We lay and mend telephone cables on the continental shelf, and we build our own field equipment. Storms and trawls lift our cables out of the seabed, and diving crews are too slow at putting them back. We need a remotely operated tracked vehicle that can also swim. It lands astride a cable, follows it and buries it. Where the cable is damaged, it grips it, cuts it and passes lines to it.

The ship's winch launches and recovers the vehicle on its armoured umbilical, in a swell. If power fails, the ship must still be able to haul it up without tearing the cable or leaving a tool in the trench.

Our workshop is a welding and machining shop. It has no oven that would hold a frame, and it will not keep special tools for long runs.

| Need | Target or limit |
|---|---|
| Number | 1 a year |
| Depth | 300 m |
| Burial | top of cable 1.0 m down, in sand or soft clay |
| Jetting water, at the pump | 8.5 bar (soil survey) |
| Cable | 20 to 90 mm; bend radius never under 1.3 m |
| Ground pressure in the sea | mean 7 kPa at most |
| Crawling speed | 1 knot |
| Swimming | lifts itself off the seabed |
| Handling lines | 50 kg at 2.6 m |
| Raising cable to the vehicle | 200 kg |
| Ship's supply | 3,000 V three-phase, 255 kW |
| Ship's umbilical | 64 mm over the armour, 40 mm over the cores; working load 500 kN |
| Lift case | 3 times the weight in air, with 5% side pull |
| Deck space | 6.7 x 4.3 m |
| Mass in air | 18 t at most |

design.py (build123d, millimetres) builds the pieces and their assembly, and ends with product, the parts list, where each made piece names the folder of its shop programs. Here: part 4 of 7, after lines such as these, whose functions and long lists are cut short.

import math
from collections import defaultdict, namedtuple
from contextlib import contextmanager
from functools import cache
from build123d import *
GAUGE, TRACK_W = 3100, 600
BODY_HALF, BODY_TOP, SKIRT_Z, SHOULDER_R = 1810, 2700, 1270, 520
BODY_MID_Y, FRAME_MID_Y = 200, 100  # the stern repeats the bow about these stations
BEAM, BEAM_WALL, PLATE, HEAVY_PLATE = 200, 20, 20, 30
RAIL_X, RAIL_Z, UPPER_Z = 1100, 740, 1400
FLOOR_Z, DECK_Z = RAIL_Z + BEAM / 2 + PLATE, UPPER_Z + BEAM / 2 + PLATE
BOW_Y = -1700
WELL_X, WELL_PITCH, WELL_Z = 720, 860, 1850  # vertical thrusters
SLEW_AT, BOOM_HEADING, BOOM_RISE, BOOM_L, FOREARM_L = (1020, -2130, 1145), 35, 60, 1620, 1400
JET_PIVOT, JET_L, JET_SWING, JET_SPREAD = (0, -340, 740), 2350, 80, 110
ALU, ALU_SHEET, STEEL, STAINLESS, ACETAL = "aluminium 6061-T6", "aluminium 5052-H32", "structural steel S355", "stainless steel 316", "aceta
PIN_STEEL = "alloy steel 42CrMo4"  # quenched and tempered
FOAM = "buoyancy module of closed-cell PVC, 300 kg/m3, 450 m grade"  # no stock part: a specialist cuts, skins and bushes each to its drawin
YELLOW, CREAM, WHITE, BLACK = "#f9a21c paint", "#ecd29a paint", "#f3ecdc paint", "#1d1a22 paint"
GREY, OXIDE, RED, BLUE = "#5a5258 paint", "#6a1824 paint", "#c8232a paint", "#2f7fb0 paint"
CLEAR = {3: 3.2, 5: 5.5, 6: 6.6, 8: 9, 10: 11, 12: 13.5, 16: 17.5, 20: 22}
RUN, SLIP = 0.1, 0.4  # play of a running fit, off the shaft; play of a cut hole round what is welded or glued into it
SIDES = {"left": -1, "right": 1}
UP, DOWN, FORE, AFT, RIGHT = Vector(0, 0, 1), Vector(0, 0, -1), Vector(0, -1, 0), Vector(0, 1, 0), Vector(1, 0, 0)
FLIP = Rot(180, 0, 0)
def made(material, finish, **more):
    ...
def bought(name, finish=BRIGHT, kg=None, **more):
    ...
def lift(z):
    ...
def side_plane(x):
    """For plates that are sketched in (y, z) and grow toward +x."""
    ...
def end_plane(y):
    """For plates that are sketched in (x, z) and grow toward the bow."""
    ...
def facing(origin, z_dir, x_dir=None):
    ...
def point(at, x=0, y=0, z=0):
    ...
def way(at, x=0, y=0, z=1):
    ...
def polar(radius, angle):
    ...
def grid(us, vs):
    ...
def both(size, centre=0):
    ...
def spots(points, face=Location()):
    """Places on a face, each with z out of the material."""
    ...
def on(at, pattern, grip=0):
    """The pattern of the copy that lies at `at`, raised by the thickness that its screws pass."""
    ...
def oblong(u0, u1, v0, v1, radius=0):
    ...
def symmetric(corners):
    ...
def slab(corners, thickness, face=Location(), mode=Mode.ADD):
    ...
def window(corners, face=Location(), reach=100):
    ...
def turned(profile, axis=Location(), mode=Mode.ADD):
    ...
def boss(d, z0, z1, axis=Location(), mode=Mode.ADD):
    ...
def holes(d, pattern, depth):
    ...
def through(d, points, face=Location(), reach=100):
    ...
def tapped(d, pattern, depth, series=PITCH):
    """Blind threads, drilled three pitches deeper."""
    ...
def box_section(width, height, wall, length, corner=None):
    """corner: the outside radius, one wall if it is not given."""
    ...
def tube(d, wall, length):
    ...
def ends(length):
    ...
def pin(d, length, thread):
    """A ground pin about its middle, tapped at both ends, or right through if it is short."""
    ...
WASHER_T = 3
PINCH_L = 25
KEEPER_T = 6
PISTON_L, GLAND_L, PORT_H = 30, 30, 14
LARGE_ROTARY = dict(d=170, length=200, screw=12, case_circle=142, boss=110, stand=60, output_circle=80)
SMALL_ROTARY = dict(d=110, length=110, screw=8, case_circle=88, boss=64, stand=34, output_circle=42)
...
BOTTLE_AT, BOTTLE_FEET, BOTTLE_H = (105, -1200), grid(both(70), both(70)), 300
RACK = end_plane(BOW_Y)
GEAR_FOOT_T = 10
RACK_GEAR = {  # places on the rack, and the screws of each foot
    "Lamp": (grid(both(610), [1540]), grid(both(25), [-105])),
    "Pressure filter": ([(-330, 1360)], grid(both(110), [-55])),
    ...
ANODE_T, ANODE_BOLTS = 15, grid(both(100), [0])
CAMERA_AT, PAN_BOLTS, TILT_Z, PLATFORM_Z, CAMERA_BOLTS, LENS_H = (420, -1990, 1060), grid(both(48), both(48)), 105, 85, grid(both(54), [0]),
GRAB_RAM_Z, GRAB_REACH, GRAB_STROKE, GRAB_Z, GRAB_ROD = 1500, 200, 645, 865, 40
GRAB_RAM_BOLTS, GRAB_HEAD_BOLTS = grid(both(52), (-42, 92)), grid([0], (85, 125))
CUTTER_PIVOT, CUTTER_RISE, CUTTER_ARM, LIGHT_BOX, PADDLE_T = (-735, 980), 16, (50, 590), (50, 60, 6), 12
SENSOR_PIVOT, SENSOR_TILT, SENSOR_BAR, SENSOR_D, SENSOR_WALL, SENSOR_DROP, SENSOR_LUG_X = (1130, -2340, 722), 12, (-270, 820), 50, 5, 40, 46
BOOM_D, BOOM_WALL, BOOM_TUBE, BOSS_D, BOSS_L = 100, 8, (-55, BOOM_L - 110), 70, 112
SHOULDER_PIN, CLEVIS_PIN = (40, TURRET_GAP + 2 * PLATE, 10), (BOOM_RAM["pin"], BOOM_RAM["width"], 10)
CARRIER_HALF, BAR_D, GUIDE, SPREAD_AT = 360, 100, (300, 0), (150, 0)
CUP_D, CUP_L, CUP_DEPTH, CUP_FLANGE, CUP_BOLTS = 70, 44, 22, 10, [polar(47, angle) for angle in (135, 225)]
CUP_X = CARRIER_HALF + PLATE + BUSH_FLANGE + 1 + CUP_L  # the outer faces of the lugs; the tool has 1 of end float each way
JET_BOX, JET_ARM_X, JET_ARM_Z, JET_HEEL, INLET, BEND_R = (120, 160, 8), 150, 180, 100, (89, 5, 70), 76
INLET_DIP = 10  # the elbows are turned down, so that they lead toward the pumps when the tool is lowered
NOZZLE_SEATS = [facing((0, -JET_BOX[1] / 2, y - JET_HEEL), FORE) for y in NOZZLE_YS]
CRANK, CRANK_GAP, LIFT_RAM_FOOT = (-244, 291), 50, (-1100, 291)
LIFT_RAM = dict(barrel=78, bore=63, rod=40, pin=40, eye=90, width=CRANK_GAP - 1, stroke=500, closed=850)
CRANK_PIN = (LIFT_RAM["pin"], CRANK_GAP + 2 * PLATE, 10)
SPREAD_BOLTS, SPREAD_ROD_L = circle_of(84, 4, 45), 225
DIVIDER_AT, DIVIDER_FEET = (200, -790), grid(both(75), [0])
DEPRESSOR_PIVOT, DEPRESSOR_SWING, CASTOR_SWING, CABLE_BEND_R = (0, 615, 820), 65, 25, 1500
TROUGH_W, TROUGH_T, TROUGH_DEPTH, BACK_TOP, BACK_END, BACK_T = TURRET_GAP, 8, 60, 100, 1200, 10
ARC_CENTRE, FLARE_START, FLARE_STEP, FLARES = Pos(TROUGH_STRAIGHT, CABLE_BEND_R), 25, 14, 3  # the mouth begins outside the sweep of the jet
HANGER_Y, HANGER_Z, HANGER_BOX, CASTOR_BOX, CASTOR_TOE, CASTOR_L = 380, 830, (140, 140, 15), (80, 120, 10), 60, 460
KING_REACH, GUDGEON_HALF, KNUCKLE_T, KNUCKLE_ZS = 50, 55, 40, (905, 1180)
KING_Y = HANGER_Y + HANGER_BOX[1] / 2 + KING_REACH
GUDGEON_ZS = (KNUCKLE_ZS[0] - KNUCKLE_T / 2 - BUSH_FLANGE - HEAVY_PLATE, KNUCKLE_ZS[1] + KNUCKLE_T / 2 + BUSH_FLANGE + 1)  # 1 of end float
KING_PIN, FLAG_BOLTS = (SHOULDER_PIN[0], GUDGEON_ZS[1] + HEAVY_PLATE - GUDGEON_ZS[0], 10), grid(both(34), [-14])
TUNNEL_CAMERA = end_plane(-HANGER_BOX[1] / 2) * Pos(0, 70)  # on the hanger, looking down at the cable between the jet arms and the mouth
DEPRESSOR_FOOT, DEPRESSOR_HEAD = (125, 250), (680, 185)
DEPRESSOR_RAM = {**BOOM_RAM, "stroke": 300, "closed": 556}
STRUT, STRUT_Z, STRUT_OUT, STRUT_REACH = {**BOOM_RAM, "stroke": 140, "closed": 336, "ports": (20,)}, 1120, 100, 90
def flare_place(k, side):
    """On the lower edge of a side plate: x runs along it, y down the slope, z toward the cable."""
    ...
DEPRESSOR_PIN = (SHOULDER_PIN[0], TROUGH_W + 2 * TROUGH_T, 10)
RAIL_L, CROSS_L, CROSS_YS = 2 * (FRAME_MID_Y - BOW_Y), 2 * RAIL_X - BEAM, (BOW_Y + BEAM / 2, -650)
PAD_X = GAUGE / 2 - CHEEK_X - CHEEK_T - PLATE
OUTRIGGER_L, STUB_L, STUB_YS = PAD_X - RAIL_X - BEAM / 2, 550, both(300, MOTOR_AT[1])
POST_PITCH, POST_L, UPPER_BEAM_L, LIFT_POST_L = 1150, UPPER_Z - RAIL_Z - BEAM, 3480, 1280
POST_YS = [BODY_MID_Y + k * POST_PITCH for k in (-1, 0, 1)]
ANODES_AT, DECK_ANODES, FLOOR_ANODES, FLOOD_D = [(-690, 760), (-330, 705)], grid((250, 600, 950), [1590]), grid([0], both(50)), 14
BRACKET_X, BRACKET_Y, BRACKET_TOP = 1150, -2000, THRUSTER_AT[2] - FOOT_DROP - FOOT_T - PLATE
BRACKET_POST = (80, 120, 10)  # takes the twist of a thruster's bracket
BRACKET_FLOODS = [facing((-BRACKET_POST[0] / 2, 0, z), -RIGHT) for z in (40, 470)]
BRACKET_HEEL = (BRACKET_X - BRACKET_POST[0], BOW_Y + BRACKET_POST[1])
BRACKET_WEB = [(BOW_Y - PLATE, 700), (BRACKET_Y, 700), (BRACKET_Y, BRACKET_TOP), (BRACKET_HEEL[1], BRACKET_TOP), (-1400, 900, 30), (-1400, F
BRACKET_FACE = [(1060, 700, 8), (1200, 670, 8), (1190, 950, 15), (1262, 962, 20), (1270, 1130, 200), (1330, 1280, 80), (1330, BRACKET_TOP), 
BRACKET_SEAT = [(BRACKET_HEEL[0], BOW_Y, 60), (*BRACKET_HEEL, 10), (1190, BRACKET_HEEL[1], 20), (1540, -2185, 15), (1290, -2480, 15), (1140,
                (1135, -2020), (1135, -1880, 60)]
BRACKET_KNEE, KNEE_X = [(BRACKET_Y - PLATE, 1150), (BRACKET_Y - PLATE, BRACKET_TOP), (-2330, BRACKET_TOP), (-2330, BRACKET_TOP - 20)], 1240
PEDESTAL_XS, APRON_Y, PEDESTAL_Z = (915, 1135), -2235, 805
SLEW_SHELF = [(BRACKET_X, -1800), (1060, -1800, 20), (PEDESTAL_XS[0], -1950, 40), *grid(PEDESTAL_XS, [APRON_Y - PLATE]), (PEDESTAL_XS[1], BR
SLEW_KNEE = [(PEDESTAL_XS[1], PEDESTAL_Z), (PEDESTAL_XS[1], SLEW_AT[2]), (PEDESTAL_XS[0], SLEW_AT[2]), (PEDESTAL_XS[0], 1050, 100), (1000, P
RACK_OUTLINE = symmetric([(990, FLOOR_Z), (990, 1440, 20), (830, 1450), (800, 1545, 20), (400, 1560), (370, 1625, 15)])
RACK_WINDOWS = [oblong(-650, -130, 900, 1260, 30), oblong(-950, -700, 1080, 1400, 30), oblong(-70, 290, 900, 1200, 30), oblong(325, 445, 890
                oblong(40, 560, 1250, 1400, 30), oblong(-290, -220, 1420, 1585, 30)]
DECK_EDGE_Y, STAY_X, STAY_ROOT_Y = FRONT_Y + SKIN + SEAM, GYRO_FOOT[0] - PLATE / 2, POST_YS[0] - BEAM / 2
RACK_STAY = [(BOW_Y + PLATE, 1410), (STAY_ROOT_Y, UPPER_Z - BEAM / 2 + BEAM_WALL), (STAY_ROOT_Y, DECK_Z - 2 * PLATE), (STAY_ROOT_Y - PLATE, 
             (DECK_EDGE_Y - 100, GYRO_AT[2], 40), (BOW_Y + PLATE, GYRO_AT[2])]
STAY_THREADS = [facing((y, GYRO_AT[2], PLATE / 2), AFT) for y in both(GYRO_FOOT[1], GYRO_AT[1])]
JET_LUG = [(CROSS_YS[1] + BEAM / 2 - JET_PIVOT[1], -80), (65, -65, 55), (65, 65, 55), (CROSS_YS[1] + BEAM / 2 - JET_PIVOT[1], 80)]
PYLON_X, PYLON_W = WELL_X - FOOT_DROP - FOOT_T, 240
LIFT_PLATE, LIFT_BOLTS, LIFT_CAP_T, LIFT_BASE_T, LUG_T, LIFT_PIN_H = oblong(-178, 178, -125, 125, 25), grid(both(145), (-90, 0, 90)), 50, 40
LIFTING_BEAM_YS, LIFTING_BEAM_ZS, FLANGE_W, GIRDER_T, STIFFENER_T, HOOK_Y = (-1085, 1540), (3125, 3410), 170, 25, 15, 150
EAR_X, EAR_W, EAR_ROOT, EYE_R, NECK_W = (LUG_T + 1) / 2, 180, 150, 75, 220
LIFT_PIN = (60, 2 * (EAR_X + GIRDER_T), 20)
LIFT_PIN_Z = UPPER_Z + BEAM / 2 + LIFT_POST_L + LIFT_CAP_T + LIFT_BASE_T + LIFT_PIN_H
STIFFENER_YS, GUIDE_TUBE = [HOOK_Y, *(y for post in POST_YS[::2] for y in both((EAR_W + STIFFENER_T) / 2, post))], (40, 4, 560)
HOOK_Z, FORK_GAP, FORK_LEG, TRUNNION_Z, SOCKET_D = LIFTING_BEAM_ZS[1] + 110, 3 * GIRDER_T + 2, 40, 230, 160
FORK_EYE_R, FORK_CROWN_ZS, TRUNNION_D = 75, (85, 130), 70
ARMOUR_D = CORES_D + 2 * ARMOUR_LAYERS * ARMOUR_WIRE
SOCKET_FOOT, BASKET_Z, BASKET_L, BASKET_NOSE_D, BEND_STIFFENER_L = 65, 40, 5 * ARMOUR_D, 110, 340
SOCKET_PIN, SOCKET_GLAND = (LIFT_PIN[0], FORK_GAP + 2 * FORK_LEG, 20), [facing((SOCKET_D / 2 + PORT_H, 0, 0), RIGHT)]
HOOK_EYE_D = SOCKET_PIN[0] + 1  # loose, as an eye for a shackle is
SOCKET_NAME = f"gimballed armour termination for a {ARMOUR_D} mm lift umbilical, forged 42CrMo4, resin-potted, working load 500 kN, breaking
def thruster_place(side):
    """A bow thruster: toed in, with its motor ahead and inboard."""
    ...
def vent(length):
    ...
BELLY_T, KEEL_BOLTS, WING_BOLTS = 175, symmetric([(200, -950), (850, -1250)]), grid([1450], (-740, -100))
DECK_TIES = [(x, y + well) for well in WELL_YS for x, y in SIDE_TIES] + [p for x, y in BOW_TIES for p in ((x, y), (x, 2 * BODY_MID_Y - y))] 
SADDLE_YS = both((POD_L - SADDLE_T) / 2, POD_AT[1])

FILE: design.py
@bought(FOAM + ", wing", BLACK, 24)
def make_wing_float():
    with BuildPart() as piece:
        slab(oblong(RAIL_X + BEAM / 2 + 10, 1780, POST_YS[0] + BEAM / 2 + 10, 20, 20), BELLY_T)
        through(60, DECK_TIES + grid([POD_AT[0] + u for u in SADDLE_FEET], SADDLE_YS), reach=BELLY_T)
        window(oblong(*both(80, POD_AT[0]), -690, -560, 30), reach=BELLY_T)
        through(20, WING_BOLTS, reach=BELLY_T)
    return piece.part


@made(ALU, BLACK)
def make_skirt_stay():
    with BuildPart() as piece:
        slab(oblong(1280, 1630, -80, DECK_Z - PLATE - SKIRT_Z - SKIRT_H / 2), PLATE)
        through(8, SKIRT_SCREWS)
    return piece.part


@made(ALU, GREY)
def make_pylon():
    with BuildPart() as piece:
        slab(oblong(*both(PYLON_W / 2), DECK_Z, PYLON_TOP), PLATE)
        through(CLEAR[12], FOOT_BOLTS, Pos(0, WELL_Z))
    return piece.part


@made(ALU, GREY)
def make_bulkhead():
    with BuildPart() as piece:
        slab(oblong(*both(PYLON_X - PLATE), DECK_Z, PYLON_TOP), PLATE)
        window(oblong(-260, 260, DECK_Z + 60, PYLON_TOP - 60, 60))
    return piece.part


def plain_plate(corners, thickness=PLATE):
    with BuildPart() as piece:
        slab(corners, thickness)
    return piece.part


@made(ALU, BLACK)
def make_bracket_post():
    with BuildPart() as piece:
        box_section(*BRACKET_POST, BRACKET_TOP - RAIL_Z - BEAM / 2)
        holes(FLOOD_D, BRACKET_FLOODS, BRACKET_POST[2])
    return piece.part


@made(ALU, WHITE)
def make_bracket_web():
    return plain_plate(BRACKET_WEB)


@made(ALU, WHITE)
def make_bracket_face():
    return plain_plate(BRACKET_FACE)


@made(ALU, WHITE)
def make_bracket_knee():
    return plain_plate(BRACKET_KNEE)


@made(ALU, WHITE)
def make_bracket_seat():
    with BuildPart() as piece:
        slab(BRACKET_SEAT, PLATE)
        through(CLEAR[12], [(p.position.X, p.position.Y) for p in spots(FOOT_BOLTS, thruster_place(1) * FOOT_FACE)])
    return piece.part


@made(ALU, "#d98a3a paint")
def make_slew_shelf():
    with BuildPart() as piece:
        slab(SLEW_SHELF, PLATE)
        seat_for_case(LARGE_ROTARY, SLEW_AT[:2])
    return piece.part


@made(ALU, "#b9682a paint")
def make_slew_knee():
    return plain_plate(SLEW_KNEE)


@made(ALU, WHITE)
def make_slew_cheek():
    return plain_plate(oblong(APRON_Y, BRACKET_Y - PLATE, PEDESTAL_Z, SLEW_AT[2]))


@made(ALU, CREAM)
def make_sensor_shelf():
    with BuildPart() as piece:
        slab(symmetric([(62, BRACKET_Y - PLATE - SENSOR_PIVOT[1]), (62, -62, 40)]), PLATE)
        seat_for_case(SMALL_ROTARY)
    return piece.part


@made(ALU, BLACK)
def make_bay_rack():
    with BuildPart() as piece:
        slab(RACK_OUTLINE, PLATE)
        for corners in RACK_WINDOWS:
            window(corners)
        through(8, [(x + u, z + v) for places, screws in RACK_GEAR.values() for x, z in places for u, v in screws])
        through(16, GRAB_RAM_BOLTS, Pos(0, GRAB_RAM_Z))
        seat_for_case(SMALL_ROTARY, CUTTER_PIVOT)
    return piece.part


@made(ALU, BLACK)
def make_rack_stay():
    """One on each side of the grab's foot: they lead a pull on the jaws into the deck and the upper beam, and carry the gyrocompass."""
    with BuildPart() as piece:
        slab(RACK_STAY, PLATE)
        tapped(8, STAY_THREADS, 18)
    return piece.part


@made(ALU, BLACK)
def make_camera_shelf():
    with BuildPart() as piece:
        slab(symmetric([(65, BOW_Y - CAMERA_AT[1]), (65, -65, 12)]), PLATE)
        through(8, PAN_BOLTS)
    return piece.part


@made(ALU, GREY)
def make_jet_lug():
    with BuildPart() as piece:
        slab(JET_LUG, PLATE)
        through(CUP_D, [(0, 0)])
        through(8, CUP_BOLTS)
    return piece.part


@made(ALU, BLACK)
def make_ram_lug():
    """It runs on as a rib of the floor, from the bow beam to the cross beam."""
    floor, tail = FLOOR_Z - JET_PIVOT[2] - LIFT_RAM_FOOT[1], CROSS_YS[1] - JET_PIVOT[1] - LIFT_RAM_FOOT[0]
    with BuildPart() as piece:
        slab([(-105, floor), (tail, floor), (tail, floor + 50, 20), (75, -50, 20), (50, 60, 40), (-50, 60, 40)], PLATE)
        through(LIFT_RAM["pin"], [(0, 0)])
    return piece.part


@made(ALU, CREAM)
def make_umbilical_guide():
    """On deck the slack of the umbilical is lashed along it, clear of the thruster wells."""
    with BuildPart() as piece:
        tube(*GUIDE_TUBE)
    return piece.part


def lift_plate(thickness, hole):
    with BuildPart() as piece:
        slab(LIFT_PLATE, thickness)
        through(hole, LIFT_BOLTS)
    return piece.part


@made(ALU, CREAM)
def make_lift_cap():
    return lift_plate(LIFT_CAP_T, CLEAR[20])


@made(STEEL, CREAM)
def make_lift_base():
    return lift_plate(LIFT_BASE_T, 20)


@made(STEEL, CREAM)
def make_lift_lug():
    with BuildPart() as piece:
        slab(symmetric([(110, -LIFT_PIN_H), (EYE_R, EYE_R, 65)]), LUG_T)
        through(LIFT_PIN[0], [(0, 0)])
    return piece.part


@made(PIN_STEEL, "zinc steel")
def make_lift_pin():
    return pin(*LIFT_PIN)


@made(STEEL, OXIDE)
def make_lift_ear():
    """Two make a fork. Each runs on through the lower flange, and is welded between two stiffeners."""
    root = LIFTING_BEAM_ZS[0] + EAR_ROOT - LIFT_PIN_Z
    with BuildPart() as piece:
        slab(symmetric([(EAR_W / 2, -EYE_R, 70), (EAR_W / 2, root)]), GIRDER_T)
        through(LIFT_PIN[0], [(0, 0)])
    return piece.part


@made(STEEL, OXIDE)
def make_lifting_web():
    """The lifting beam stays on. At sea its eye takes the armoured umbilical, by which the ship's winch launches the vehicle and hauls it back, live or dead; ashore, a crane's shackle."""
    top = LIFTING_BEAM_ZS[1] - HOOK_Z
    with BuildPart() as piece:
        slab(oblong(*LIFTING_BEAM_YS, *LIFTING_BEAM_ZS), GIRDER_T)
        slab(symmetric([(NECK_W / 2, top), (NECK_W / 2, top + GIRDER_T), (EYE_R - 10, EYE_R, 70)]), GIRDER_T, Pos(HOOK_Y, HOOK_Z))
        through(HOOK_EYE_D, [(HOOK_Y, HOOK_Z)])
    return piece.part


def lifting_flange(slots, length):
    with BuildPart() as piece:
        slab(oblong(*both(FLANGE_W / 2), LIFTING_BEAM_YS[0] - 15, LIFTING_BEAM_YS[1] + 15, 5), GIRDER_T)
        for x, y in slots:
            window(oblong(*both((GIRDER_T + SLIP) / 2, x), *both(length / 2 + SLIP, y)))
    return piece.part


@made(STEEL, OXIDE)
def make_lower_flange():
    return lifting_flange(grid(both(EAR_X + (GIRDER_T + SLIP) / 2), POST_YS[::2]), EAR_W)


@made(STEEL, OXIDE)
def make_upper_flange():
    return lifting_flange([(0, HOOK_Y)], NECK_W)


@made(STEEL, OXIDE)
def make_stiffener():
    return plain_plate(oblong(GIRDER_T / 2, FLANGE_W / 2 - 8, *LIFTING_BEAM_ZS), STIFFENER_T)


@made(STEEL, OXIDE)
def make_eye_cheek():
    """It stands on the upper flange, so that the neck is three plates thick."""
    with BuildPart() as piece:
        slab(symmetric([(NECK_W / 2 - 12, LIFTING_BEAM_ZS[1] + GIRDER_T - HOOK_Z), (EYE_R - 20, EYE_R - 12, 58)]), GIRDER_T)
        through(HOOK_EYE_D, [(0, 0)])
    return piece.part


@made(PIN_STEEL, "zinc steel")
def make_socket_pin():
    return pin(*SOCKET_PIN)


@bought(SOCKET_NAME, "#8a5a48 paint", 42)
def make_socket_fork():
    """About its pin in the beam's eye; its ears carry the socket's trunnions, square to the pin."""
    half, across = SOCKET_PIN[1] / 2, side_plane(0)
    ear_y, top = SOCKET_D / 2 + FORK_LEG + 1, TRUNNION_Z + half
    with BuildPart() as piece:
        slab(symmetric([(FORK_EYE_R, -FORK_EYE_R, 70), (FORK_EYE_R, 0), (ear_y, FORK_CROWN_ZS[0] + 10), (ear_y, top)]), 2 * half, side_plane(-half))
        slab(symmetric([(half, -FORK_EYE_R), (half, top, 55)]), 2 * ear_y, end_plane(ear_y), Mode.INTERSECT)
        window(oblong(*both(ear_y), -FORK_EYE_R, FORK_CROWN_ZS[0]), across, FORK_GAP / 2)
        window(oblong(*both((SOCKET_D + RUN) / 2), FORK_CROWN_ZS[1], top), across)
        through(SOCKET_PIN[0], [(0, 0)], across)
        through(TRUNNION_D + RUN, [(0, TRUNNION_Z)], end_plane(0), ear_y)
    return piece.part


@bought(SOCKET_NAME, "#8a5a48 paint", 49)
def make_armour_socket():
    """About its trunnions. The armour ends in its cone, and the cores leave by the gland; the run up to the ship, with the floats that carry its slack, is left out"""
    r, nose_r, armour_r = SOCKET_D / 2, BASKET_NOSE_D / 2, ARMOUR_D / 2
    nose = BASKET_Z + BASKET_L
    tip = nose + BEND_STIFFENER_L
    with BuildPart() as piece:
        turned([(0, -SOCKET_FOOT), (r, -SOCKET_FOOT, 25), (r, BASKET_Z + 60), (nose_r, nose - 15), (nose_r + 5, nose - 15), (nose_r + 5, nose),
                (nose_r, nose), (armour_r + 5, tip), (armour_r, tip), (armour_r, tip + 20), (0, tip + 20)])
        boss(TRUNNION_D, -r - FORK_LEG, r + FORK_LEG, end_plane(0))
        boss(56, -PORT_H - 12, 0, SOCKET_GLAND[0])
    return piece.part


# ---------------------------------------------------------------- assembly: each call of fit() is a step on the shop floor
AT, BODIES = defaultdict(list), defaultdict(list, frame=[])
JOINS, JOINTS, STOPS, LOOPS, COUPLES, DRIVES, TOOLS, ORDER = [], [], [], [], [], [], [], []
BENCHES, GROUPS = [ORDER], []
ASTERN_FRAME, ASTERN_BODY = Pos(0, 2 * FRAME_MID_Y) * Rot(0, 0, 180), Pos(0, 2 * BODY_MID_Y) * Rot(0, 0, 180)


def numbers(vector):
    return [round(v, 6) + 0.0 for v in vector]


def copy_of(piece, at, body="frame"):
    AT[piece].append(at)
    BODIES[body].append(f"{piece}-{len(AT[piece])}")
    return BODIES[body][-1]


def place(copy):
    piece, _, number = copy.rpartition("-")
    return AT[piece][int(number) - 1]


def way_in(comes, travel):
    """One straight move, or a tuple of moves from the copy's place outward."""
    return {"path": [numbers(move) for move in comes]} if isinstance(comes, tuple) else {"from": numbers(comes), "travel": travel}


def fit(piece, places, comes=None, travel=100, body="frame", **joins):
    """Puts copies in, each along its own z unless `comes` is given, and joins them: weld=[copies], press=[copies], glue=[copies]."""
    steps = {}
    copies = [copy_of(piece, at, body) for at in (places if isinstance(places, list) else [places])]
    for copy in copies:
        route = way_in(way(place(copy)) if comes is None else comes, travel)
        steps.setdefault(str(route), {"put": [], **route})["put"].append(copy)
        JOINS.extend([copy, other, kind] for kind, others in joins.items() for other in others)
    BENCHES[-1].extend(steps.values())
    return copies


def fit_unit(parts, comes, travel=100):
    """The parts (piece, place, body) of one bought unit, in one step."""
    copies = [copy_of(*part) for part in parts]
    BENCHES[-1].append({"put": copies, **way_in(comes, travel)})
    return copies


@contextmanager
def aside(name, comes, travel=100):
    """What is fitted inside is built on a bench of its own, and then put in whole."""
    GROUPS.append(name)
    group = f"{name} {GROUPS.count(name)}"
    BENCHES.append([])
    yield
    steps = BENCHES.pop()
    BENCHES[-1].extend([{"group": group, "steps": steps}, {"put": ["@" + group], **way_in(comes, travel)}])


def joint(name, parent, at, span=None, kind="hinge", axis=None, **more):
    """A joint along the z of `at`; the body that it moves has the same name."""
    JOINTS.append({"name": name, "type": kind, "on": parent, "moves": name, "at": numbers(at.position), "axis": numbers(way(at) if axis is None else axis), **({"range": span} if span else {}), **more})


def drive(name, by, rated, peak, speed, brake=True):
    DRIVES.append({"joint": name, "by": by, "rated": rated, "peak": peak, "speed": speed, "brake": brake})


def centred(thickness):
    return lift(-thickness / 2)


def upright(x, thickness=PLATE):
    """A fore-and-aft plate whose inboard face lies at x."""
    return side_plane(x if x > 0 else x - thickness)


def handed(side, thickness=PLATE):
    """A plate that is drawn for the right side is turned over for the left."""
    return Location() if side > 0 else lift(thickness) * Rot(0, 180, 0)


def fit_member(piece, start, along, vent_way, length, comes, weld, vents):
    at = facing(start, along, vent_way.cross(along))
    if piece not in ("Bow beam", "Bow lift post"):
        vents.append(at * vent(length))
    return fit(piece, at, comes, 400, weld=weld)


def fit_pin(piece, size, at, body, keeper="Pin keeper", screw="Bolt M10x25", beyond=()):
    """beyond: the further moves by which keepers and screws reach the pin's ends."""
    fit(piece, at, None, size[1] + 10, body)
    for end in on(at, ends(size[1])):
        fit(keeper, end, (way(end) * 20, *beyond), body=body)
        fit(screw, end * lift(KEEPER_T), (way(end) * 45, *beyond), body=body)


def fit_rotary(name, parent, size, at, span, speed, beyond=(), **more):
    """A rotary actuator on the back of a plate, with its joint and drive."""
    kind, screw, rated = ("Large", "Bolt M12x35", 2000) if size is LARGE_ROTARY else ("Small", "Bolt M8x40", 450)
    parts = fit_unit([(f"{kind} actuator case", at, parent), (f"{kind} actuator output", at, name)], (way(at) * -(size["stand"] + 20), *beyond))
    fit(screw, on(at, case_screws(size), PLATE), None, 50, parent)
    joint(name, parent, at, span, **more)
    drive(name, parts, rated, round(1.15 * rated), speed)
    return at * lift(size["stand"])


def ram_places(foot, head, pin_way):
    return facing(foot, head - foot, pin_way), facing(head, head - foot, pin_way)


def sensor_place(side):
    x, z = polar(1, SENSOR_TILT)
    return facing((side * SENSOR_PIVOT[0], *SENSOR_PIVOT[1:]), (-side * z, 0, -x), (-side * x, 0, z))


def strut_eye(box, y, reach):
    """A pin of the centring strut, on the left of the box that stands at y."""
    return facing(Vector(-box[0] / 2 - STRUT_OUT, y, STRUT_Z) + reach * STRUT_REACH, reach.cross(RIGHT), -reach)


def weld_frame():
    """All seams are MIG welds."""
    vents, rails, posts, uppers, crosses = [], {}, defaultdict(list), [], []
    for s in SIDES.values():
        rails[s] = fit_member("Lower rail", (s * RAIL_X, BOW_Y, RAIL_Z), AFT, -s * RIGHT, RAIL_L, s * RIGHT, crosses, vents)
        if s < 0:
            crosses = [fit_member(piece, (-CROSS_L / 2, y, RAIL_Z), RIGHT, DOWN, CROSS_L, RIGHT, rails[s], vents)[0] for piece, y in zip(("Bow beam", "Cross beam"), CROSS_YS)]
    for s in SIDES.values():
        for y in PAD_YS:
            outrigger = fit_member("Outrigger", (s * (RAIL_X + BEAM / 2), y, RAIL_Z), s * RIGHT, DOWN, OUTRIGGER_L, s * RIGHT, rails[s], vents)
            fit("Track pad", upright(s * PAD_X) * Pos(y, RAIL_Z), s * RIGHT, weld=outrigger)
        stubs = []
        for y in STUB_YS:
            stubs += fit_member("Stub beam", (s * CROSS_L / 2, y, RAIL_Z), -s * RIGHT, DOWN, STUB_L, UP, rails[s], vents)
            fit("Beam cap", place(stubs[-1]) * lift(STUB_L), weld=stubs[-1:])
        fit("Motor floor", Pos(s * MOTOR_AT[0], MOTOR_AT[1], FLOOR_Z - PLATE), weld=stubs)
        fit("Jet lug", Pos(JET_PIVOT) * upright(s * (CUP_X - PLATE)), AFT, weld=crosses[1:])
        for y in POST_YS:
            posts[y] += fit_member("Post", (s * RAIL_X, y, RAIL_Z + BEAM / 2), UP, s * RIGHT, POST_L, UP, rails[s], vents)
    floor = fit("Bow floor", lift(FLOOR_Z - PLATE), weld=crosses)
    fit("Ram lug", [Pos(JET_PIVOT) * upright(x) * Pos(*LIFT_RAM_FOOT) for x in both(CRANK_GAP / 2)], UP, weld=floor)
    rack = fit("Bay rack", RACK * lift(-PLATE), UP, weld=floor)
    fit("Camera shelf", Pos(CAMERA_AT) * lift(-PLATE), FORE, weld=rack)
    for y in POST_YS:
        uppers += fit_member("Upper beam", (-UPPER_BEAM_L / 2, y, UPPER_Z), RIGHT, DOWN, UPPER_BEAM_L, UP, posts[y], vents)
        fit("Beam cap", [facing((s * UPPER_BEAM_L / 2, y, UPPER_Z), s * RIGHT) for s in SIDES.values()], weld=uppers[-1:])
    for k, y in enumerate(POST_YS[:-1]):
        for x in (-RAIL_X, 0, RAIL_X):
            rails[x, k] = fit_member("Upper rail", (x, y + BEAM / 2, UPPER_Z), AFT, DOWN, POST_PITCH - BEAM, UP, uppers[k:k + 2], vents)
    hanger = fit("Hanger", Pos(0, HANGER_Y, HANGER_Z), DOWN, weld=rails[0, 1])
    fit("Gudgeon", [Pos(0, KING_Y, z) for z in GUDGEON_ZS], AFT, weld=hanger)
    lug = fit("Strut lug", strut_eye(HANGER_BOX, HANGER_Y, FORE) * centred(PLATE), -RIGHT, weld=hanger)
    lift_posts = [fit_member(piece, (0, y, UPPER_Z + BEAM / 2), UP, AFT, LIFT_POST_L, UP, [beam], vents)[0]
                  for piece, y, beam in zip(("Bow lift post", "Stern lift post"), POST_YS[::2], uppers[::2])]
    decks = {}
    for s in SIDES.values():  # butt-welded to each other, they are the top flange of the beams that the lift posts pull on
        stay = fit("Rack stay", upright(s * STAY_X), UP, 400, weld=rack + uppers[:1])
        decks[s] = fit("Deck", lift(DECK_Z - PLATE) * handed(s), s * RIGHT, 300, weld=uppers + lift_posts + stay + decks.get(-s, []))
        for y, z in TAG_EYES:
            post = fit("Tag post", end_plane(y) * centred(PLATE) * handed(s), UP, weld=decks[s])
            fit("Tag boss", facing((s * TAG_BOSS_X, y, z), s * RIGHT), weld=post)
    for post in lift_posts:
        fit("Lift cap", place(post) * lift(LIFT_POST_L), weld=[post])
    fit("Umbilical guide", facing(point(place(lift_posts[0]), BEAM / 2, -45, LIFT_POST_L - 45), RIGHT), weld=lift_posts[:1])
    for y in WELL_YS:
        bulkhead = fit("Bulkhead", end_plane(y) * centred(PLATE), UP, weld=decks[-1] + decks[1])
        for s in SIDES.values():
            fit("Pylon", Pos(0, y) * upright(s * (PYLON_X - PLATE)), s * RIGHT, weld=bulkhead + decks[s])
    for turn, end, body_end in ((1, Location(), Location()), (-1, ASTERN_FRAME, ASTERN_BODY)):
        for s in SIDES.values():
            ahead, rail = turn * FORE, rails[turn * s]
            fit("Skirt stay", body_end * lift(SKIRT_Z + SKIRT_H / 2) * end_plane(FRONT_Y + SKIN + PLATE) * handed(s), DOWN, weld=decks[turn * s])
            cap = fit("Beam cap", end * end_plane(BOW_Y) * Pos(s * RAIL_X, RAIL_Z), weld=rail)
            post = fit("Bracket post", end * Pos(s * (BRACKET_X + BRACKET_HEEL[0]) / 2, (BOW_Y + BRACKET_HEEL[1]) / 2, RAIL_Z + BEAM / 2), weld=rail)
            web = fit("Bracket web", end * upright(s * BRACKET_X), ahead, 400, weld=rail + cap + post)
            face = fit("Bracket face", end * end_plane(BRACKET_Y) * handed(s), ahead, weld=web)
            knee = fit("Bracket knee", end * upright(s * KNEE_X), ahead, weld=face)
            fit("Bracket seat", end * lift(BRACKET_TOP) * handed(s), UP, weld=post + web + face + knee)
            if turn > 0:
                fit("Sensor shelf", sensor_place(s) * Rot(0, 0, 90 - 90 * s), FORE, weld=face)
            if turn > 0 and s > 0:
                back = fit("Slew knee", end_plane(BRACKET_Y), -RIGHT, weld=face)
                side = fit("Slew cheek", upright(PEDESTAL_XS[1] - PLATE), FORE, weld=back)
                apron = fit("Slew knee", end_plane(APRON_Y), weld=side)
                fit("Slew shelf", lift(SLEW_AT[2]), -RIGHT, 300, weld=web + back + side + apron)
    for at in vents:
        over_floor = abs(at.position.X) < 1 and at.position.Y < CROSS_YS[1] - BEAM
        fit("Vent plug", at, (DOWN * 30, RIGHT * 200, AFT * 3200) if over_floor else None, 30)
    fit("Lug bush", place(lug[0]), None, 30, press=lug)
    for post in lift_posts:
        cap = place(post) * lift(LIFT_POST_L)
        with aside("lift fitting", UP, 100):
            base = fit("Lift base", cap * lift(LIFT_CAP_T))
            fit("Lift lug", side_plane(-LUG_T / 2) * Pos(cap.position.Y, LIFT_PIN_Z), UP, weld=base)
        for at in spots(LIFT_BOLTS, cap * FLIP):
            fit("Washer M20", at, None, 200)
            fit("Bolt M20x90", at * lift(WASHER_T), None, 200)


def fit_anodes(places):
    for at in places:
        fit("Anode", at)
        fit("Bolt M10x30", spots(ANODE_BOLTS, at * lift(ANODE_T)), None, 50)

def fit_valve_pack(name, at, comes, travel, tails):
    """tails: the turn of its elbows, 0 for up."""
    with aside("valve pack", comes, travel):
        fit("Manifold", at)
        fit("Port plug", on(at, BLANK_PORTS), None, 30)
        for piece, ports in (("Elbow", WORK_PORTS), ("Main elbow", MAIN_PORTS)):
            fit(piece, [p * Rot(0, 0, tails) for p in on(at, ports)], None, 30)
        top = at * lift(MANIFOLD_H)
        groove = top * lift(-CASE_SINK)
        fit("Valve gasket", groove * lift(GASKET_T / 2) * centred(GASKET_FREE))
        for piece, x in zip(PACK_VALVES[name].values(), STATIONS):
            fit(piece, top * Pos(x, 0))
        fit("Screw M5x50", on(at, VALVE_THREADS, 42))
        fit("Valve case", groove * lift(GASKET_T))
        fit("Valve gasket", groove * lift(1.5 * GASKET_T + PACK_H) * centred(GASKET_FREE))
        lid = groove * lift(2 * GASKET_T + PACK_H - CASE_SINK + LID_T)
        fit("Valve lid", lid * FLIP, UP)
        fit("Screw M6x130", spots(LID_SCREWS, lid), None, 140)
        for piece, port in zip(("Connector", "Lid compensator", "Fill coupling", "Case relief"), spots(LID_PORTS, lid)):
            fit(piece, port, None, 30)


def fit_pod(side):
    at = facing((side * POD_AT[0], POD_AT[1], DECK_Z + POD_H), AFT, -RIGHT)
    with aside("pod", UP, 100):
        fit("Pod tube", at)
        saddles = [at * lift(z) * centred(SADDLE_T) for z in both((POD_L - SADDLE_T) / 2)]
        for saddle, comes in zip(saddles, (FORE, AFT)):
            fit("Pod saddle", saddle, comes)
            fit("Pinch screw", on(saddle, SADDLE_PINCH))
        for k, cap in enumerate((at * lift(POD_L / 2), at * Rot(0, 180, 0) * lift(POD_L / 2))):
            with aside("pod cap", way(cap), POD_L):
                fit("Pod cap", cap)
                fit("Pod seal", [cap * lift(z) for z in GROOVE_ZS], -way(cap))
                fit("Connector", spots(CAP_SOCKETS, cap * lift(CAP_FLANGE)))
                fit("Power connector", spots(POWER_SOCKET, cap * lift(CAP_FLANGE)))
                if k == 0:
                    tray = cap * Pos(0, TRAY_Y, -CAP_SPIGOT) * Rot(-90, 0, 0)
                    held = fit("Card tray", tray, -way(cap))
                    fit("Leak probe", tray * Pos(*PROBE_AT) * FLIP, None, 20, glue=held)
                    fit("Screw M6x12", [p * FLIP for p in spots(TRAY_SCREWS, cap * lift(-CAP_SPIGOT - TRAY_T))], None, 20)
                    for piece, y in zip(("Valve card", "Valve card", "Supply card"), CARD_ZS):
                        fit("Standoff", spots(CARD_HOLES, tray * Pos(0, y)), DOWN, 20, press=held)
                        fit(piece, tray * Pos(0, y, STANDOFF_L))
                        fit("Screw M3x6", spots(CARD_HOLES, tray * Pos(0, y, STANDOFF_L + CARD_T)), None, 20)
            fit("Screw M6x30", spots(CAP_SCREWS, cap * lift(CAP_FLANGE)))
    fit("Bolt M10x40", [p for saddle in saddles for p in on(saddle, SADDLE_THREADS, PLATE)], None, 50)


def fit_machinery():
    block, release = Pos(*TENSION_BLOCK_AT, DECK_Z - PLATE) * FLIP, Pos(*RELEASE_AT, FLOOR_Z)
    fit("Tension block", block, (DOWN * 220, AFT * 1500))
    fit("Bolt M8x25", spots(TENSION_BLOCK_FEET, block * lift(GEAR_FOOT_T)), (DOWN * 240, AFT * 1500))
    for hand, s in SIDES.items():
        pack = Pos(s * BOW_PACK_AT[0], BOW_PACK_AT[1], FLOOR_Z) * Rot(0, 0, 90 + 90 * s)
        fit_valve_pack(f"{hand} bow", pack, AFT, 3600, 0)
        fit("Bolt M10x40", spots(MANIFOLD_FEET, pack * FLIP * lift(PLATE)), None, 50)
        pump = Pos(s * WATER_PUMP_AT[0], WATER_PUMP_AT[1], FLOOR_Z)
        fit(f"{hand.capitalize()} water pump", pump, AFT, 3200)
        fit("Bolt M16x45", spots(WATER_PUMP_FEET, pump * FLIP * lift(PLATE)), None, 60)
        motor, shaft = Pos(s * MOTOR_AT[0], MOTOR_AT[1], FLOOR_Z), f"{hand} oil pump"
        with aside("power unit", AFT, 1500):
            parts = fit_unit([("Power motor", motor, "frame"), ("Power rotor", motor * PUMP_FACE, shaft)], UP)
            fit_unit([("Oil pump", motor * PUMP_FACE, "frame"), ("Pump rotor", motor * PUMP_FACE, shaft)], FORE)
            fit("Bolt M16x45", spots(PUMP_BOLTS, motor * PUMP_FACE * lift(PLATE)), None, 60)
        fit("Bolt M16x45", spots(MOTOR_FEET, motor * FLIP * lift(PLATE)), None, 60)
        fit("Pump filter", on(motor * PUMP_FACE, FILTER_HEAD))
        fit_anodes(spots(FLOOR_ANODES, motor * FLIP * lift(PLATE)) + [Pos(s * x, y, DECK_Z - PLATE) * FLIP for x, y in DECK_ANODES])
        joint(shaft, "frame", motor * PUMP_FACE)
        drive(shaft, parts, 590, 1200, 10620, False)  # 110 kW at 1770 rpm; the pump takes 510 Nm at full stroke
        pack = Pos(s * SIDE_PACK_AT[0], SIDE_PACK_AT[1], DECK_Z) * Rot(0, 0, 90)
        fit_valve_pack(f"{hand} side", pack, UP, 100, 180)
        fit("Bolt M10x40", spots(MANIFOLD_FEET, pack * FLIP * lift(PLATE)), None, 50)
        fit_pod(s)
    for piece, y, feet in (*(("Transformer", y, TRANSFORMER_FEET) for y in TRANSFORMER_YS), ("Reservoir", BODY_MID_Y, RESERVOIR_FEET)):
        fit(piece, Pos(0, y, DECK_Z), UP, 500)
        fit("Bolt M12x30", spots(feet, Pos(0, y, DECK_Z + FEET_T)), None, 50)
    fit("Release unit", release, AFT, 3400)
    fit("Bolt M12x30", spots(RELEASE_FEET, release * lift(FEET_T)), (UP * 350, AFT * 3600))
    for piece, at, feet in (("Multiplexer", Pos(*BOTTLE_AT, DECK_Z), BOTTLE_FEET), ("Gyrocompass", Pos(GYRO_AT), GYRO_FEET)):
        fit(piece, at)
        fit("Bolt M8x25", spots(feet, at * lift(GEAR_FOOT_T)), None, 40)


def fit_thruster(name, at, comes):
    with aside("thruster", comes, 400):
        spider = fit("Spider", at)
        foot = fit("Thruster foot", at * FOOT_FACE, weld=spider)
        fit("Spider rib", at * side_plane(-RIB_T / 2), way(at), 150, weld=spider + foot)
        for size in ("Inner", "Middle", "Outer"):
            fit(f"{size} guard ring", at * lift(-GUARD_WIRE / 2), -way(at), 300, weld=spider)
        with aside("duct", -way(at), 100):
            duct = fit("Duct", at)
            fit("Duct insert", spots(DUCT_NUTS, at), None, 30, stake=duct)
        fit("Bolt M10x35", spots(DUCT_NUTS, at * lift(SPIDER_T)), None, 40)
        housing = fit("Bearing housing", at, None, 120)
        fit("Shaft seal", at * lift(SEAL_Z), None, 150, press=housing)
        with aside("propeller shaft", way(at), 250):
            shaft = fit("Propeller shaft", at, body=name)
            for z, end in zip(BEARING_ZS, (-1, 1)):
                inner, outer = fit_unit([("Bearing inner ring", at * lift(z), name), ("Bearing outer ring", at * lift(z), "frame")], end * way(at), 160)
                JOINS.extend([[inner, shaft[0], "press"], [outer, housing[0], "press"]])
        fit("Bearing spacer", at * lift(BEARING_ZS[1] + BEARING_W))
        fit("Bearing shim", at * lift(BEARING_ZS[1] + BEARING_W + SPACER_L))
        fit("Flange seal", at * lift((RING_SEAT_Z + MOTOR_Z) / 2))
        motor = fit_unit([("Thruster motor", at * lift(MOTOR_Z), "frame"), ("Thruster rotor", at * lift(MOTOR_Z), name)], way(at), 100)
        fit("Screw M12x50", spots(MOTOR_BOLTS, at * lift(MOTOR_Z + MOTOR_EAR_T)))
        fit("Key", at, way(at, 1, 0, 0), 20, name)
        fit("Propeller", at * lift(PROP_Z), -way(at), 300, name)
        cap = at * lift(PROP_Z - PROP_HUB_L / 2) * FLIP
        fit("Propeller cap", cap, None, 150, name)
        fit("Lock washer", cap * lift(PROP_CAP[-1][1]), None, 150, name)
        fit("Screw M12x50", cap * lift(PROP_CAP[-1][1] + LOCK_WASHER_T), None, 150, name)
    fit("Bolt M12x40", spots(FOOT_BOLTS, at * FOOT_FACE * lift(FOOT_T + PLATE)), None, 50)
    joint(name, "frame", at)
    drive(name, motor, 190, 240, 3840, False)  # 80 cc at 165 bar and 640 rpm: 4.4 kN of thrust


def fit_wheel(kind, at, name, parent):
    hub, rims = fit("Wheel hub", at, body=name), []
    for end in on(at, ends(2 * RIM_X)):
        if kind == "Carrier":
            tread = fit("Carrier roller", end, None, 150, name)
            fit("Pinch screw", on(end, ROLLER_PINCH, HUB_D / 2 + PINCH_L - ROLLER_R), body=name)
        else:
            disc = fit(f"{kind} disc", end * centred(DISC_T), body=name, weld=hub)
            rims += fit(f"{kind} rim", end * centred(RIM_W), None, 150, name, weld=disc)
    for rim in rims:
        tread = fit(f"{kind} tyre", place(rim) * lift(RIM_W / 2), None, 150, name, glue=[rim])
    fit("Axle bush", on(at, ends(HUB_L), -HUB_MOUTH), body=name, press=hub)
    fit("Hub seal", on(at, ends(HUB_L), -HUB_MOUTH), body=name, press=hub)
    for piece, port in zip(("Grease nipple", "Hub compensator"), on(at, GREASE_WAYS)):
        fit(piece, port, None, 300, name)
    fit("Thrust washer", on(at, ends(HUB_L)), body=name, press=hub)
    joint(name, parent, at, axis=RIGHT)
    return name, tread[0]


def fit_crawler(hand, s):
    out, plane = s * RIGHT, side_plane(s * GAUGE / 2)
    axis = lambda centre: facing(point(plane, *centre), out, s * AFT)
    track, rotor, tension, treads = f"{hand} track", f"{hand} track motor", f"{hand} tensioner", []
    with aside("crawler", out, 700):
        beam = fit("Track beam", Pos(s * GAUGE / 2, 0, TRACK_BEAM_Z) * end_plane(TRACK_BEAM_L / 2))
        cheeks = []
        for piece, u in (("Inner cheek", -s), ("Outer cheek", s)):
            corners = grid([u * (CHEEK_X - PACKER_T / 2)], both((TRACK_BEAM[1] - PACKER_W) / 2 - TRACK_BEAM_R))
            packers = fit("Cheek packer", spots(corners, place(beam[0]) * lift(TRACK_BEAM_L - PACKER_L)), u * RIGHT, weld=beam)
            cheeks += fit(piece, plane * lift(u * (CHEEK_X + CHEEK_T / 2)) * centred(CHEEK_T), u * RIGHT, weld=packers)
        nose = plane * Pos(*SPROCKET, -s * CHEEK_X) * Rot(0, 0, -NOSE_RIB_SLOPE)
        fit("Nose rib", [nose * Pos(0, v) * Rot(90 * s, 0, 0) * centred(NOSE_RIB_T) for v in NOSE_RIB_OFFSETS], way(nose, -1, 0, 0), 750, weld=cheeks)
        fit("Anchor axle", axis(ANCHOR), out, 600, weld=cheeks)
        fit("Track float", place(beam[0]) * Pos(0, CORE_PLAY, TRACK_BEAM_L) * FLIP, FORE, TRACK_BEAM_L + 700, glue=beam)
        inner_face = plane * lift(-s * (CHEEK_X + CHEEK_T))
        fit("Dowel", [facing(point(inner_face, y + u, RAIL_Z + v) + out * PLATE, -out) for y in PAD_YS for u, v in PAD_DOWELS], press=cheeks[:1])  # m6 in H7, drawn size on size
        for kind, centres, comes in (("Wheel", WHEELS, DOWN), ("Carrier", ROLLERS, UP)):
            for k, centre in enumerate(centres, 1):
                with aside(kind.lower(), comes, 500):
                    treads.append(fit_wheel(kind, axis(centre), f"{hand} {kind.lower()} {k}", "frame"))
                fit("Wheel axle", axis(centre), None, 420)
                fit("Wheel keeper", on(axis(centre), ends(2 * CHEEK_X), CHEEK_T))
                fit("Bolt M20x40", on(axis(centre), ends(2 * CHEEK_X), CHEEK_T + KEEPER_T))
        fit_anodes([facing(point(inner_face, *centre), -out, AFT) for centre in CHEEK_ANODES])
        with aside("idler", AFT, 500):
            treads.append(fit_wheel("Idler", axis(IDLER), f"{hand} idler", tension))
        fit("Tension axle", axis(IDLER), out, 600, tension)
        for u in (-1, 1):
            foot, head = (point(plane, *centre, u * (EYE_X + TENSION_RAM["width"] / 2)) for centre in (ANCHOR, IDLER))
            ram = fit_unit(zip(("Tension barrel", "Tension rod"), ram_places(foot, head, -RIGHT), ("frame", tension)), u * RIGHT, 100)
        for centre, body in ((ANCHOR, "frame"), (IDLER, tension)):
            fit("Axle keeper", on(axis(centre), ends(TENSION_AXLE_L + 1)), body=body)
            fit("Bolt M20x40", on(axis(centre), ends(TENSION_AXLE_L + 1), KEEPER_T), body=body)
        hub = axis(SPROCKET)
        unit = fit_unit([("Drive case", hub, "frame"), ("Drive hub", hub, track), ("Drive rotor", hub, rotor)], out, 550)
        fit("Bolt M16x45", on(hub, CASE_THREADS, CHEEK_T))
        sprocket = fit("Sprocket", plane * Pos(*SPROCKET) * centred(SPROCKET_T), out, 300, track)
        fit("Bolt M16x45", on(hub, SPROCKET_THREADS, SPROCKET_T), body=track)
        belt = copy_of("Track belt", plane)
        BENCHES[-1].append({"put": [belt], "in_place": "wound"})  # it is laid round the wheels open, and its splice is pinned with the idler drawn back
        for seat in on(plane, CLEAT_SEATS[::2]):
            pair = [seat, seat * lift(-WINDOW_W) * Rot(0, 180, 0)]
            fit("Cleat", pair, way(seat, 0, 1, 0), 60)
        fit("Bolt M10x25", on(plane, BELT_THREADS, CLEAT_BASE), None, 70)
    for y in PAD_YS:
        for u, v in PAD_BOLTS:
            reach = (-out * 100, (WELL_YS[y > 0] - 200 * (y > 0) - y - u) * AFT, -out * 500, DOWN * 400)  # up through the tunnel, and across the rail
            fit("Bolt M20x45", facing(point(inner_face, y + u, RAIL_Z + v) - out * PLATE, -out), reach)
    joint(track, "frame", hub, axis=RIGHT)
    joint(rotor, "frame", hub, axis=RIGHT)
    joint(tension, "frame", axis(IDLER), [TAKE_UP - TENSION_TRAVEL, TAKE_UP], "slide", AFT)  # it passes 0 only as the belt stretches, which is not drawn
    COUPLES.append({"follows": rotor, "drive": track, "ratio": -DRIVE_RATIO, "between": [unit[2], unit[1]], "unit": True})
    COUPLES.extend({"follows": wheel, "drive": track, "between": [tread, sprocket[0]], "belt": belt} for wheel, tread in treads)
    drive(track, unit[:2], 5000, 6200, 120)  # 50 cc at 200 bar through 45:1, less losses; 20 rpm is 1.2 knots
    drive(tension, ram, 35000, 39000, 10)


def fit_tunnel_camera():
    at = place("Hanger-1") * TUNNEL_CAMERA
    fit("Camera", at)
    fit("Bolt M8x25", spots(CAMERA_BOLTS, at * lift(GEAR_FOOT_T)), (FORE * 150, DOWN * 600))


def fit_jet_tool():
    plane = Pos(JET_PIVOT) * side_plane(0)
    foot, head = plane * Pos(*LIFT_RAM_FOOT), plane * Pos(*CRANK)
    lift_ram = fit_unit(zip(("Lift barrel", "Lift rod"), ram_places(foot.position, head.position, -RIGHT), ("lift barrel", "lift rod")), (UP * 120, RIGHT * 120, AFT * 2400, DOWN * 900))
    divider = Pos(*DIVIDER_AT, FLOOR_Z)
    fit("Flow divider", divider, AFT, 3000)
    fit("Bolt M8x25", spots(DIVIDER_FEET, divider * lift(GEAR_FOOT_T)), (UP * 150, AFT * 3000))
    fit_pin("Crank pin", CRANK_PIN, foot, "frame", beyond=(UP * 150, AFT * 1100, DOWN * 900))
    with aside("jet tool", (AFT * 140, DOWN * 700)):
        bars = fit("Pivot tube", plane, body="jet tool")
        plates = [fit("Crank plate", Pos(JET_PIVOT) * upright(s * CRANK_GAP / 2), s * RIGHT, 400, "jet tool", weld=bars)[0] for s in SIDES.values()]
        fit("Guide bar", plane * Pos(*GUIDE), RIGHT, 750, "jet tool", weld=plates)
        for hand, s in SIDES.items():
            arm, out = f"{hand} jet arm", s * RIGHT
            heel = Pos(JET_PIVOT) * facing((s * JET_ARM_X, JET_HEEL, JET_ARM_Z), AFT, -RIGHT)
            with aside("jet arm", out, 400):
                box = fit("Jet arm", heel, body=arm)
                fit("Jet toe", heel * lift(JET_L - JET_HEEL), body=arm, weld=box)
                end = fit("Jet heel", heel * FLIP, body=arm, weld=box)
                bend = fit("Jet elbow", facing(point(heel, z=-KEEPER_T), FORE, out) * Rot(0, 0, -s * INLET_DIP), body=arm, weld=end)
                fit("Jet inlet", place(bend[0]) * facing((BEND_R, 0, BEND_R), RIGHT), body=arm, weld=bend)
                fit("Nozzle rail", Pos(JET_PIVOT) * Pos(s * JET_ARM_X, 0, JET_ARM_Z - JET_BOX[1] / 2 - PLATE), DOWN, body=arm, weld=box)
                sliders = [fit("Jet slider", plane * lift(s * JET_ARM_X + u * (JET_BOX[0] + PLATE) / 2) * centred(PLATE), u * RIGHT, body=arm, weld=box)[0] for u in (-1, 1)]
                for slider, u in zip(sliders, (-1, 1)):  # each bush is also staked with a centre punch on both faces
                    fit("Slider bush", spots([(0, 0), GUIDE], place(slider)), u * RIGHT, 40, arm, press=[slider])
                fit("Nozzle", on(heel, NOZZLE_SEATS[::2], PLATE), None, 30, arm)
                fit("Angled nozzle", [facing(at.position, DOWN, -out) for at in on(heel, NOZZLE_SEATS[1::2], PLATE)], None, 30, arm)
            fit("Carrier plate", Pos(JET_PIVOT) * upright(s * CARRIER_HALF), out, body="jet tool")
            face = lambda centre, x=CARRIER_HALF + PLATE: facing(point(plane, *centre, s * x), out, AFT if s > 0 else UP)
            fit("Bolt M20x50", face(GUIDE), body="jet tool")
            fit("Pivot bush", face((0, 0)), body="jet tool", press=bars)
            ram = fit_unit([("Spread barrel", face(SPREAD_AT), "jet tool"), ("Spread rod", face(SPREAD_AT, JET_ARM_X + JET_BOX[0] / 2 + PLATE), arm)], out, 200)
            fit("Bolt M8x25", spots(SPREAD_BOLTS, face(SPREAD_AT) * lift(GEAR_FOOT_T)), body="jet tool")
            joint(arm, "jet tool", face(SPREAD_AT), [0, JET_SPREAD], "slide")  # 180 to 400 between the arms, set before they go into the soil
            drive(arm, ram, 6000, 6900, 20)
        fit("Jet axle", plane, None, 850)
    for s in SIDES.values():
        cup = facing(point(plane, z=s * CUP_X), s * RIGHT, AFT)
        fit("Axle cup", cup, None, 60)
        fit("Bolt M20x60", cup * lift(CUP_FLANGE))
        fit("Bolt M8x25", spots(CUP_BOLTS, cup * lift(CUP_FLANGE)))
    fit_pin("Crank pin", CRANK_PIN, head, "jet tool")
    joint("jet tool", "frame", plane, [0, JET_SWING], axis=-RIGHT)  # 1550 deep at the end
    joint("lift barrel", "frame", foot, [-1, 6])
    joint("lift rod", "lift barrel", place(lift_ram[1]), [-6, LIFT_RAM["stroke"] - 6], "slide")
    LOOPS.append({"between": ["lift rod", "jet tool"], "at": numbers(head.position), "axis": numbers(RIGHT)})
    drive("jet tool", lift_ram, 11000, 19000, 5)


def fit_depressor():
    plane, castor = Pos(DEPRESSOR_PIVOT) * side_plane(0), "depressor castor"
    foot, head, level = plane * Pos(*DEPRESSOR_FOOT), plane * Pos(*DEPRESSOR_HEAD), plane * Rot(-90, 0, 0)
    anchor, tiller = strut_eye(HANGER_BOX, HANGER_Y, FORE), strut_eye(CASTOR_BOX, DEPRESSOR_PIVOT[1], AFT)
    with aside("depressor", AFT, 2000):
        post = fit("Castor post", Pos(DEPRESSOR_PIVOT) * lift(-CASTOR_TOE), body=castor)
        sleeve = fit("Boom boss", plane, None, 130, castor, weld=post)
        knuckles = fit("Knuckle", [Pos(0, KING_Y, z) * centred(KNUCKLE_T) for z in KNUCKLE_ZS], FORE, 150, castor, weld=post)
        lugs = fit("Hanger lug", foot * Rot(0, 0, -90) * centred(PLATE), AFT, body=castor, weld=post) + fit("Strut lug", tiller * centred(PLATE), -RIGHT, body=castor, weld=post)
        fit("Boom bush", on(plane, ends(BOSS_L)), body=castor, press=sleeve)
        for knuckle, end in zip(knuckles, ends(KNUCKLE_T)[::-1]):
            fit("Boom bush", place(knuckle) * lift(KNUCKLE_T / 2) * end, None, 50, castor, press=[knuckle])
        for lug in lugs:
            fit("Lug bush", place(lug), None, 30, castor, press=[lug])
        with aside("trough", DOWN, 400):
            plates = fit("Depressor plate", plane * lift(-TROUGH_W / 2 - TROUGH_T), body="depressor")
            shoe = fit("Depressor shoe", level, RIGHT, body="depressor", weld=plates)
            back = fit("Depressor back", level * lift(BACK_TOP - BACK_T), RIGHT, body="depressor", weld=plates)
            plates += fit("Depressor plate", plane * lift(TROUGH_W / 2), body="depressor", weld=shoe + back)
            for plate, s in zip(plates, SIDES.values()):
                flares = [fit("Flare plate", plane * flare_place(k, s), body="depressor", weld=[plate])[0] for k in range(FLARES)]
                middle = place(flares[FLARES // 2])
                fit("Flare rim", middle, way(middle, 0, 1, -3), 300, "depressor", weld=flares)
            lug = fit("Depressor lug", head * centred(PLATE), UP, body="depressor", weld=back)
            fit("Lug bush", head * centred(PLATE), None, 30, "depressor", press=lug)
        fit_pin("Depressor pin", DEPRESSOR_PIN, plane, "depressor")
        ram = fit_unit(zip(("Depressor barrel", "Depressor rod"), ram_places(foot.position, head.position, -RIGHT), ("depressor barrel", "depressor rod")), UP, 300)
        fit_pin("Clevis pin", CLEVIS_PIN, foot, "depressor barrel")
        fit_pin("Clevis pin", CLEVIS_PIN, head, "depressor rod")
    king = Pos(0, KING_Y, GUDGEON_ZS[0])
    fit("King pin", king * lift(KING_PIN[1] / 2), DOWN, KING_PIN[1] + 100)
    fit("King pin flag", king * lift(-KEEPER_T), DOWN)
    fit("Bolt M10x25", [at * FLIP for at in spots([(0, 0), *FLAG_BOLTS], king * lift(-KEEPER_T))])
    strut = fit_unit(zip(("Strut barrel", "Strut rod"), ram_places(anchor.position, tiller.position, DOWN), ("strut barrel", "strut rod")), (RIGHT * -120, DOWN * 600))
    fit_pin("Clevis pin", CLEVIS_PIN, anchor * FLIP, "strut barrel")
    fit_pin("Clevis pin", CLEVIS_PIN, tiller, "strut rod")
    joint(castor, "frame", king, [-CASTOR_SWING, CASTOR_SWING], after={"jet tool": JET_SWING, "depressor": DEPRESSOR_SWING}, holds_by="load")  # 0.3 kN at the shoe turns it
    STOPS.extend({"joint": castor, "at": end, "between": [knuckles[0], "Hanger-1"]} for end in both(CASTOR_SWING))
    joint("depressor", castor, plane, [0, DEPRESSOR_SWING], axis=-RIGHT)
    for name, size, parts, parent, moved, eye, span in (("depressor", DEPRESSOR_RAM, ram, castor, "depressor", foot, [-63, 2]), ("strut", STRUT, strut, "frame", castor, anchor, [-14, 14])):
        tip = place(parts[1])
        out = (tip.position - eye.position).length - size["closed"]
        joint(f"{name} barrel", parent, eye, span)
        joint(f"{name} rod", f"{name} barrel", tip, [round(-out, 1), round(size["stroke"] - out, 1)], "slide")
        LOOPS.append({"between": [f"{name} rod", moved], "at": numbers(tip.position), "axis": numbers(way(eye))})
    drive("depressor", ram, 2700, 2950, 5)  # it presses on the cable with 2 kN at the most


def fit_belly_floats():
    slabs = [("Keel float", FLOOR_Z, 1, KEEL_BOLTS, DOWN)] + [("Wing float", DECK_Z, s, WING_BOLTS, (DOWN * 30, s * RIGHT * 700)) for s in SIDES.values()]
    for piece, level, s, bolts, comes in slabs:
        under = level - PLATE - BELLY_T
        fit(piece, lift(under) * handed(s, BELLY_T), comes, 250)
        seats = [facing((s * x, y, under), DOWN) for x, y in bolts]
        fit("Tie washer", seats)
        fit("Bolt M16x200", on(Location(), seats, KEEPER_T), None, 210)
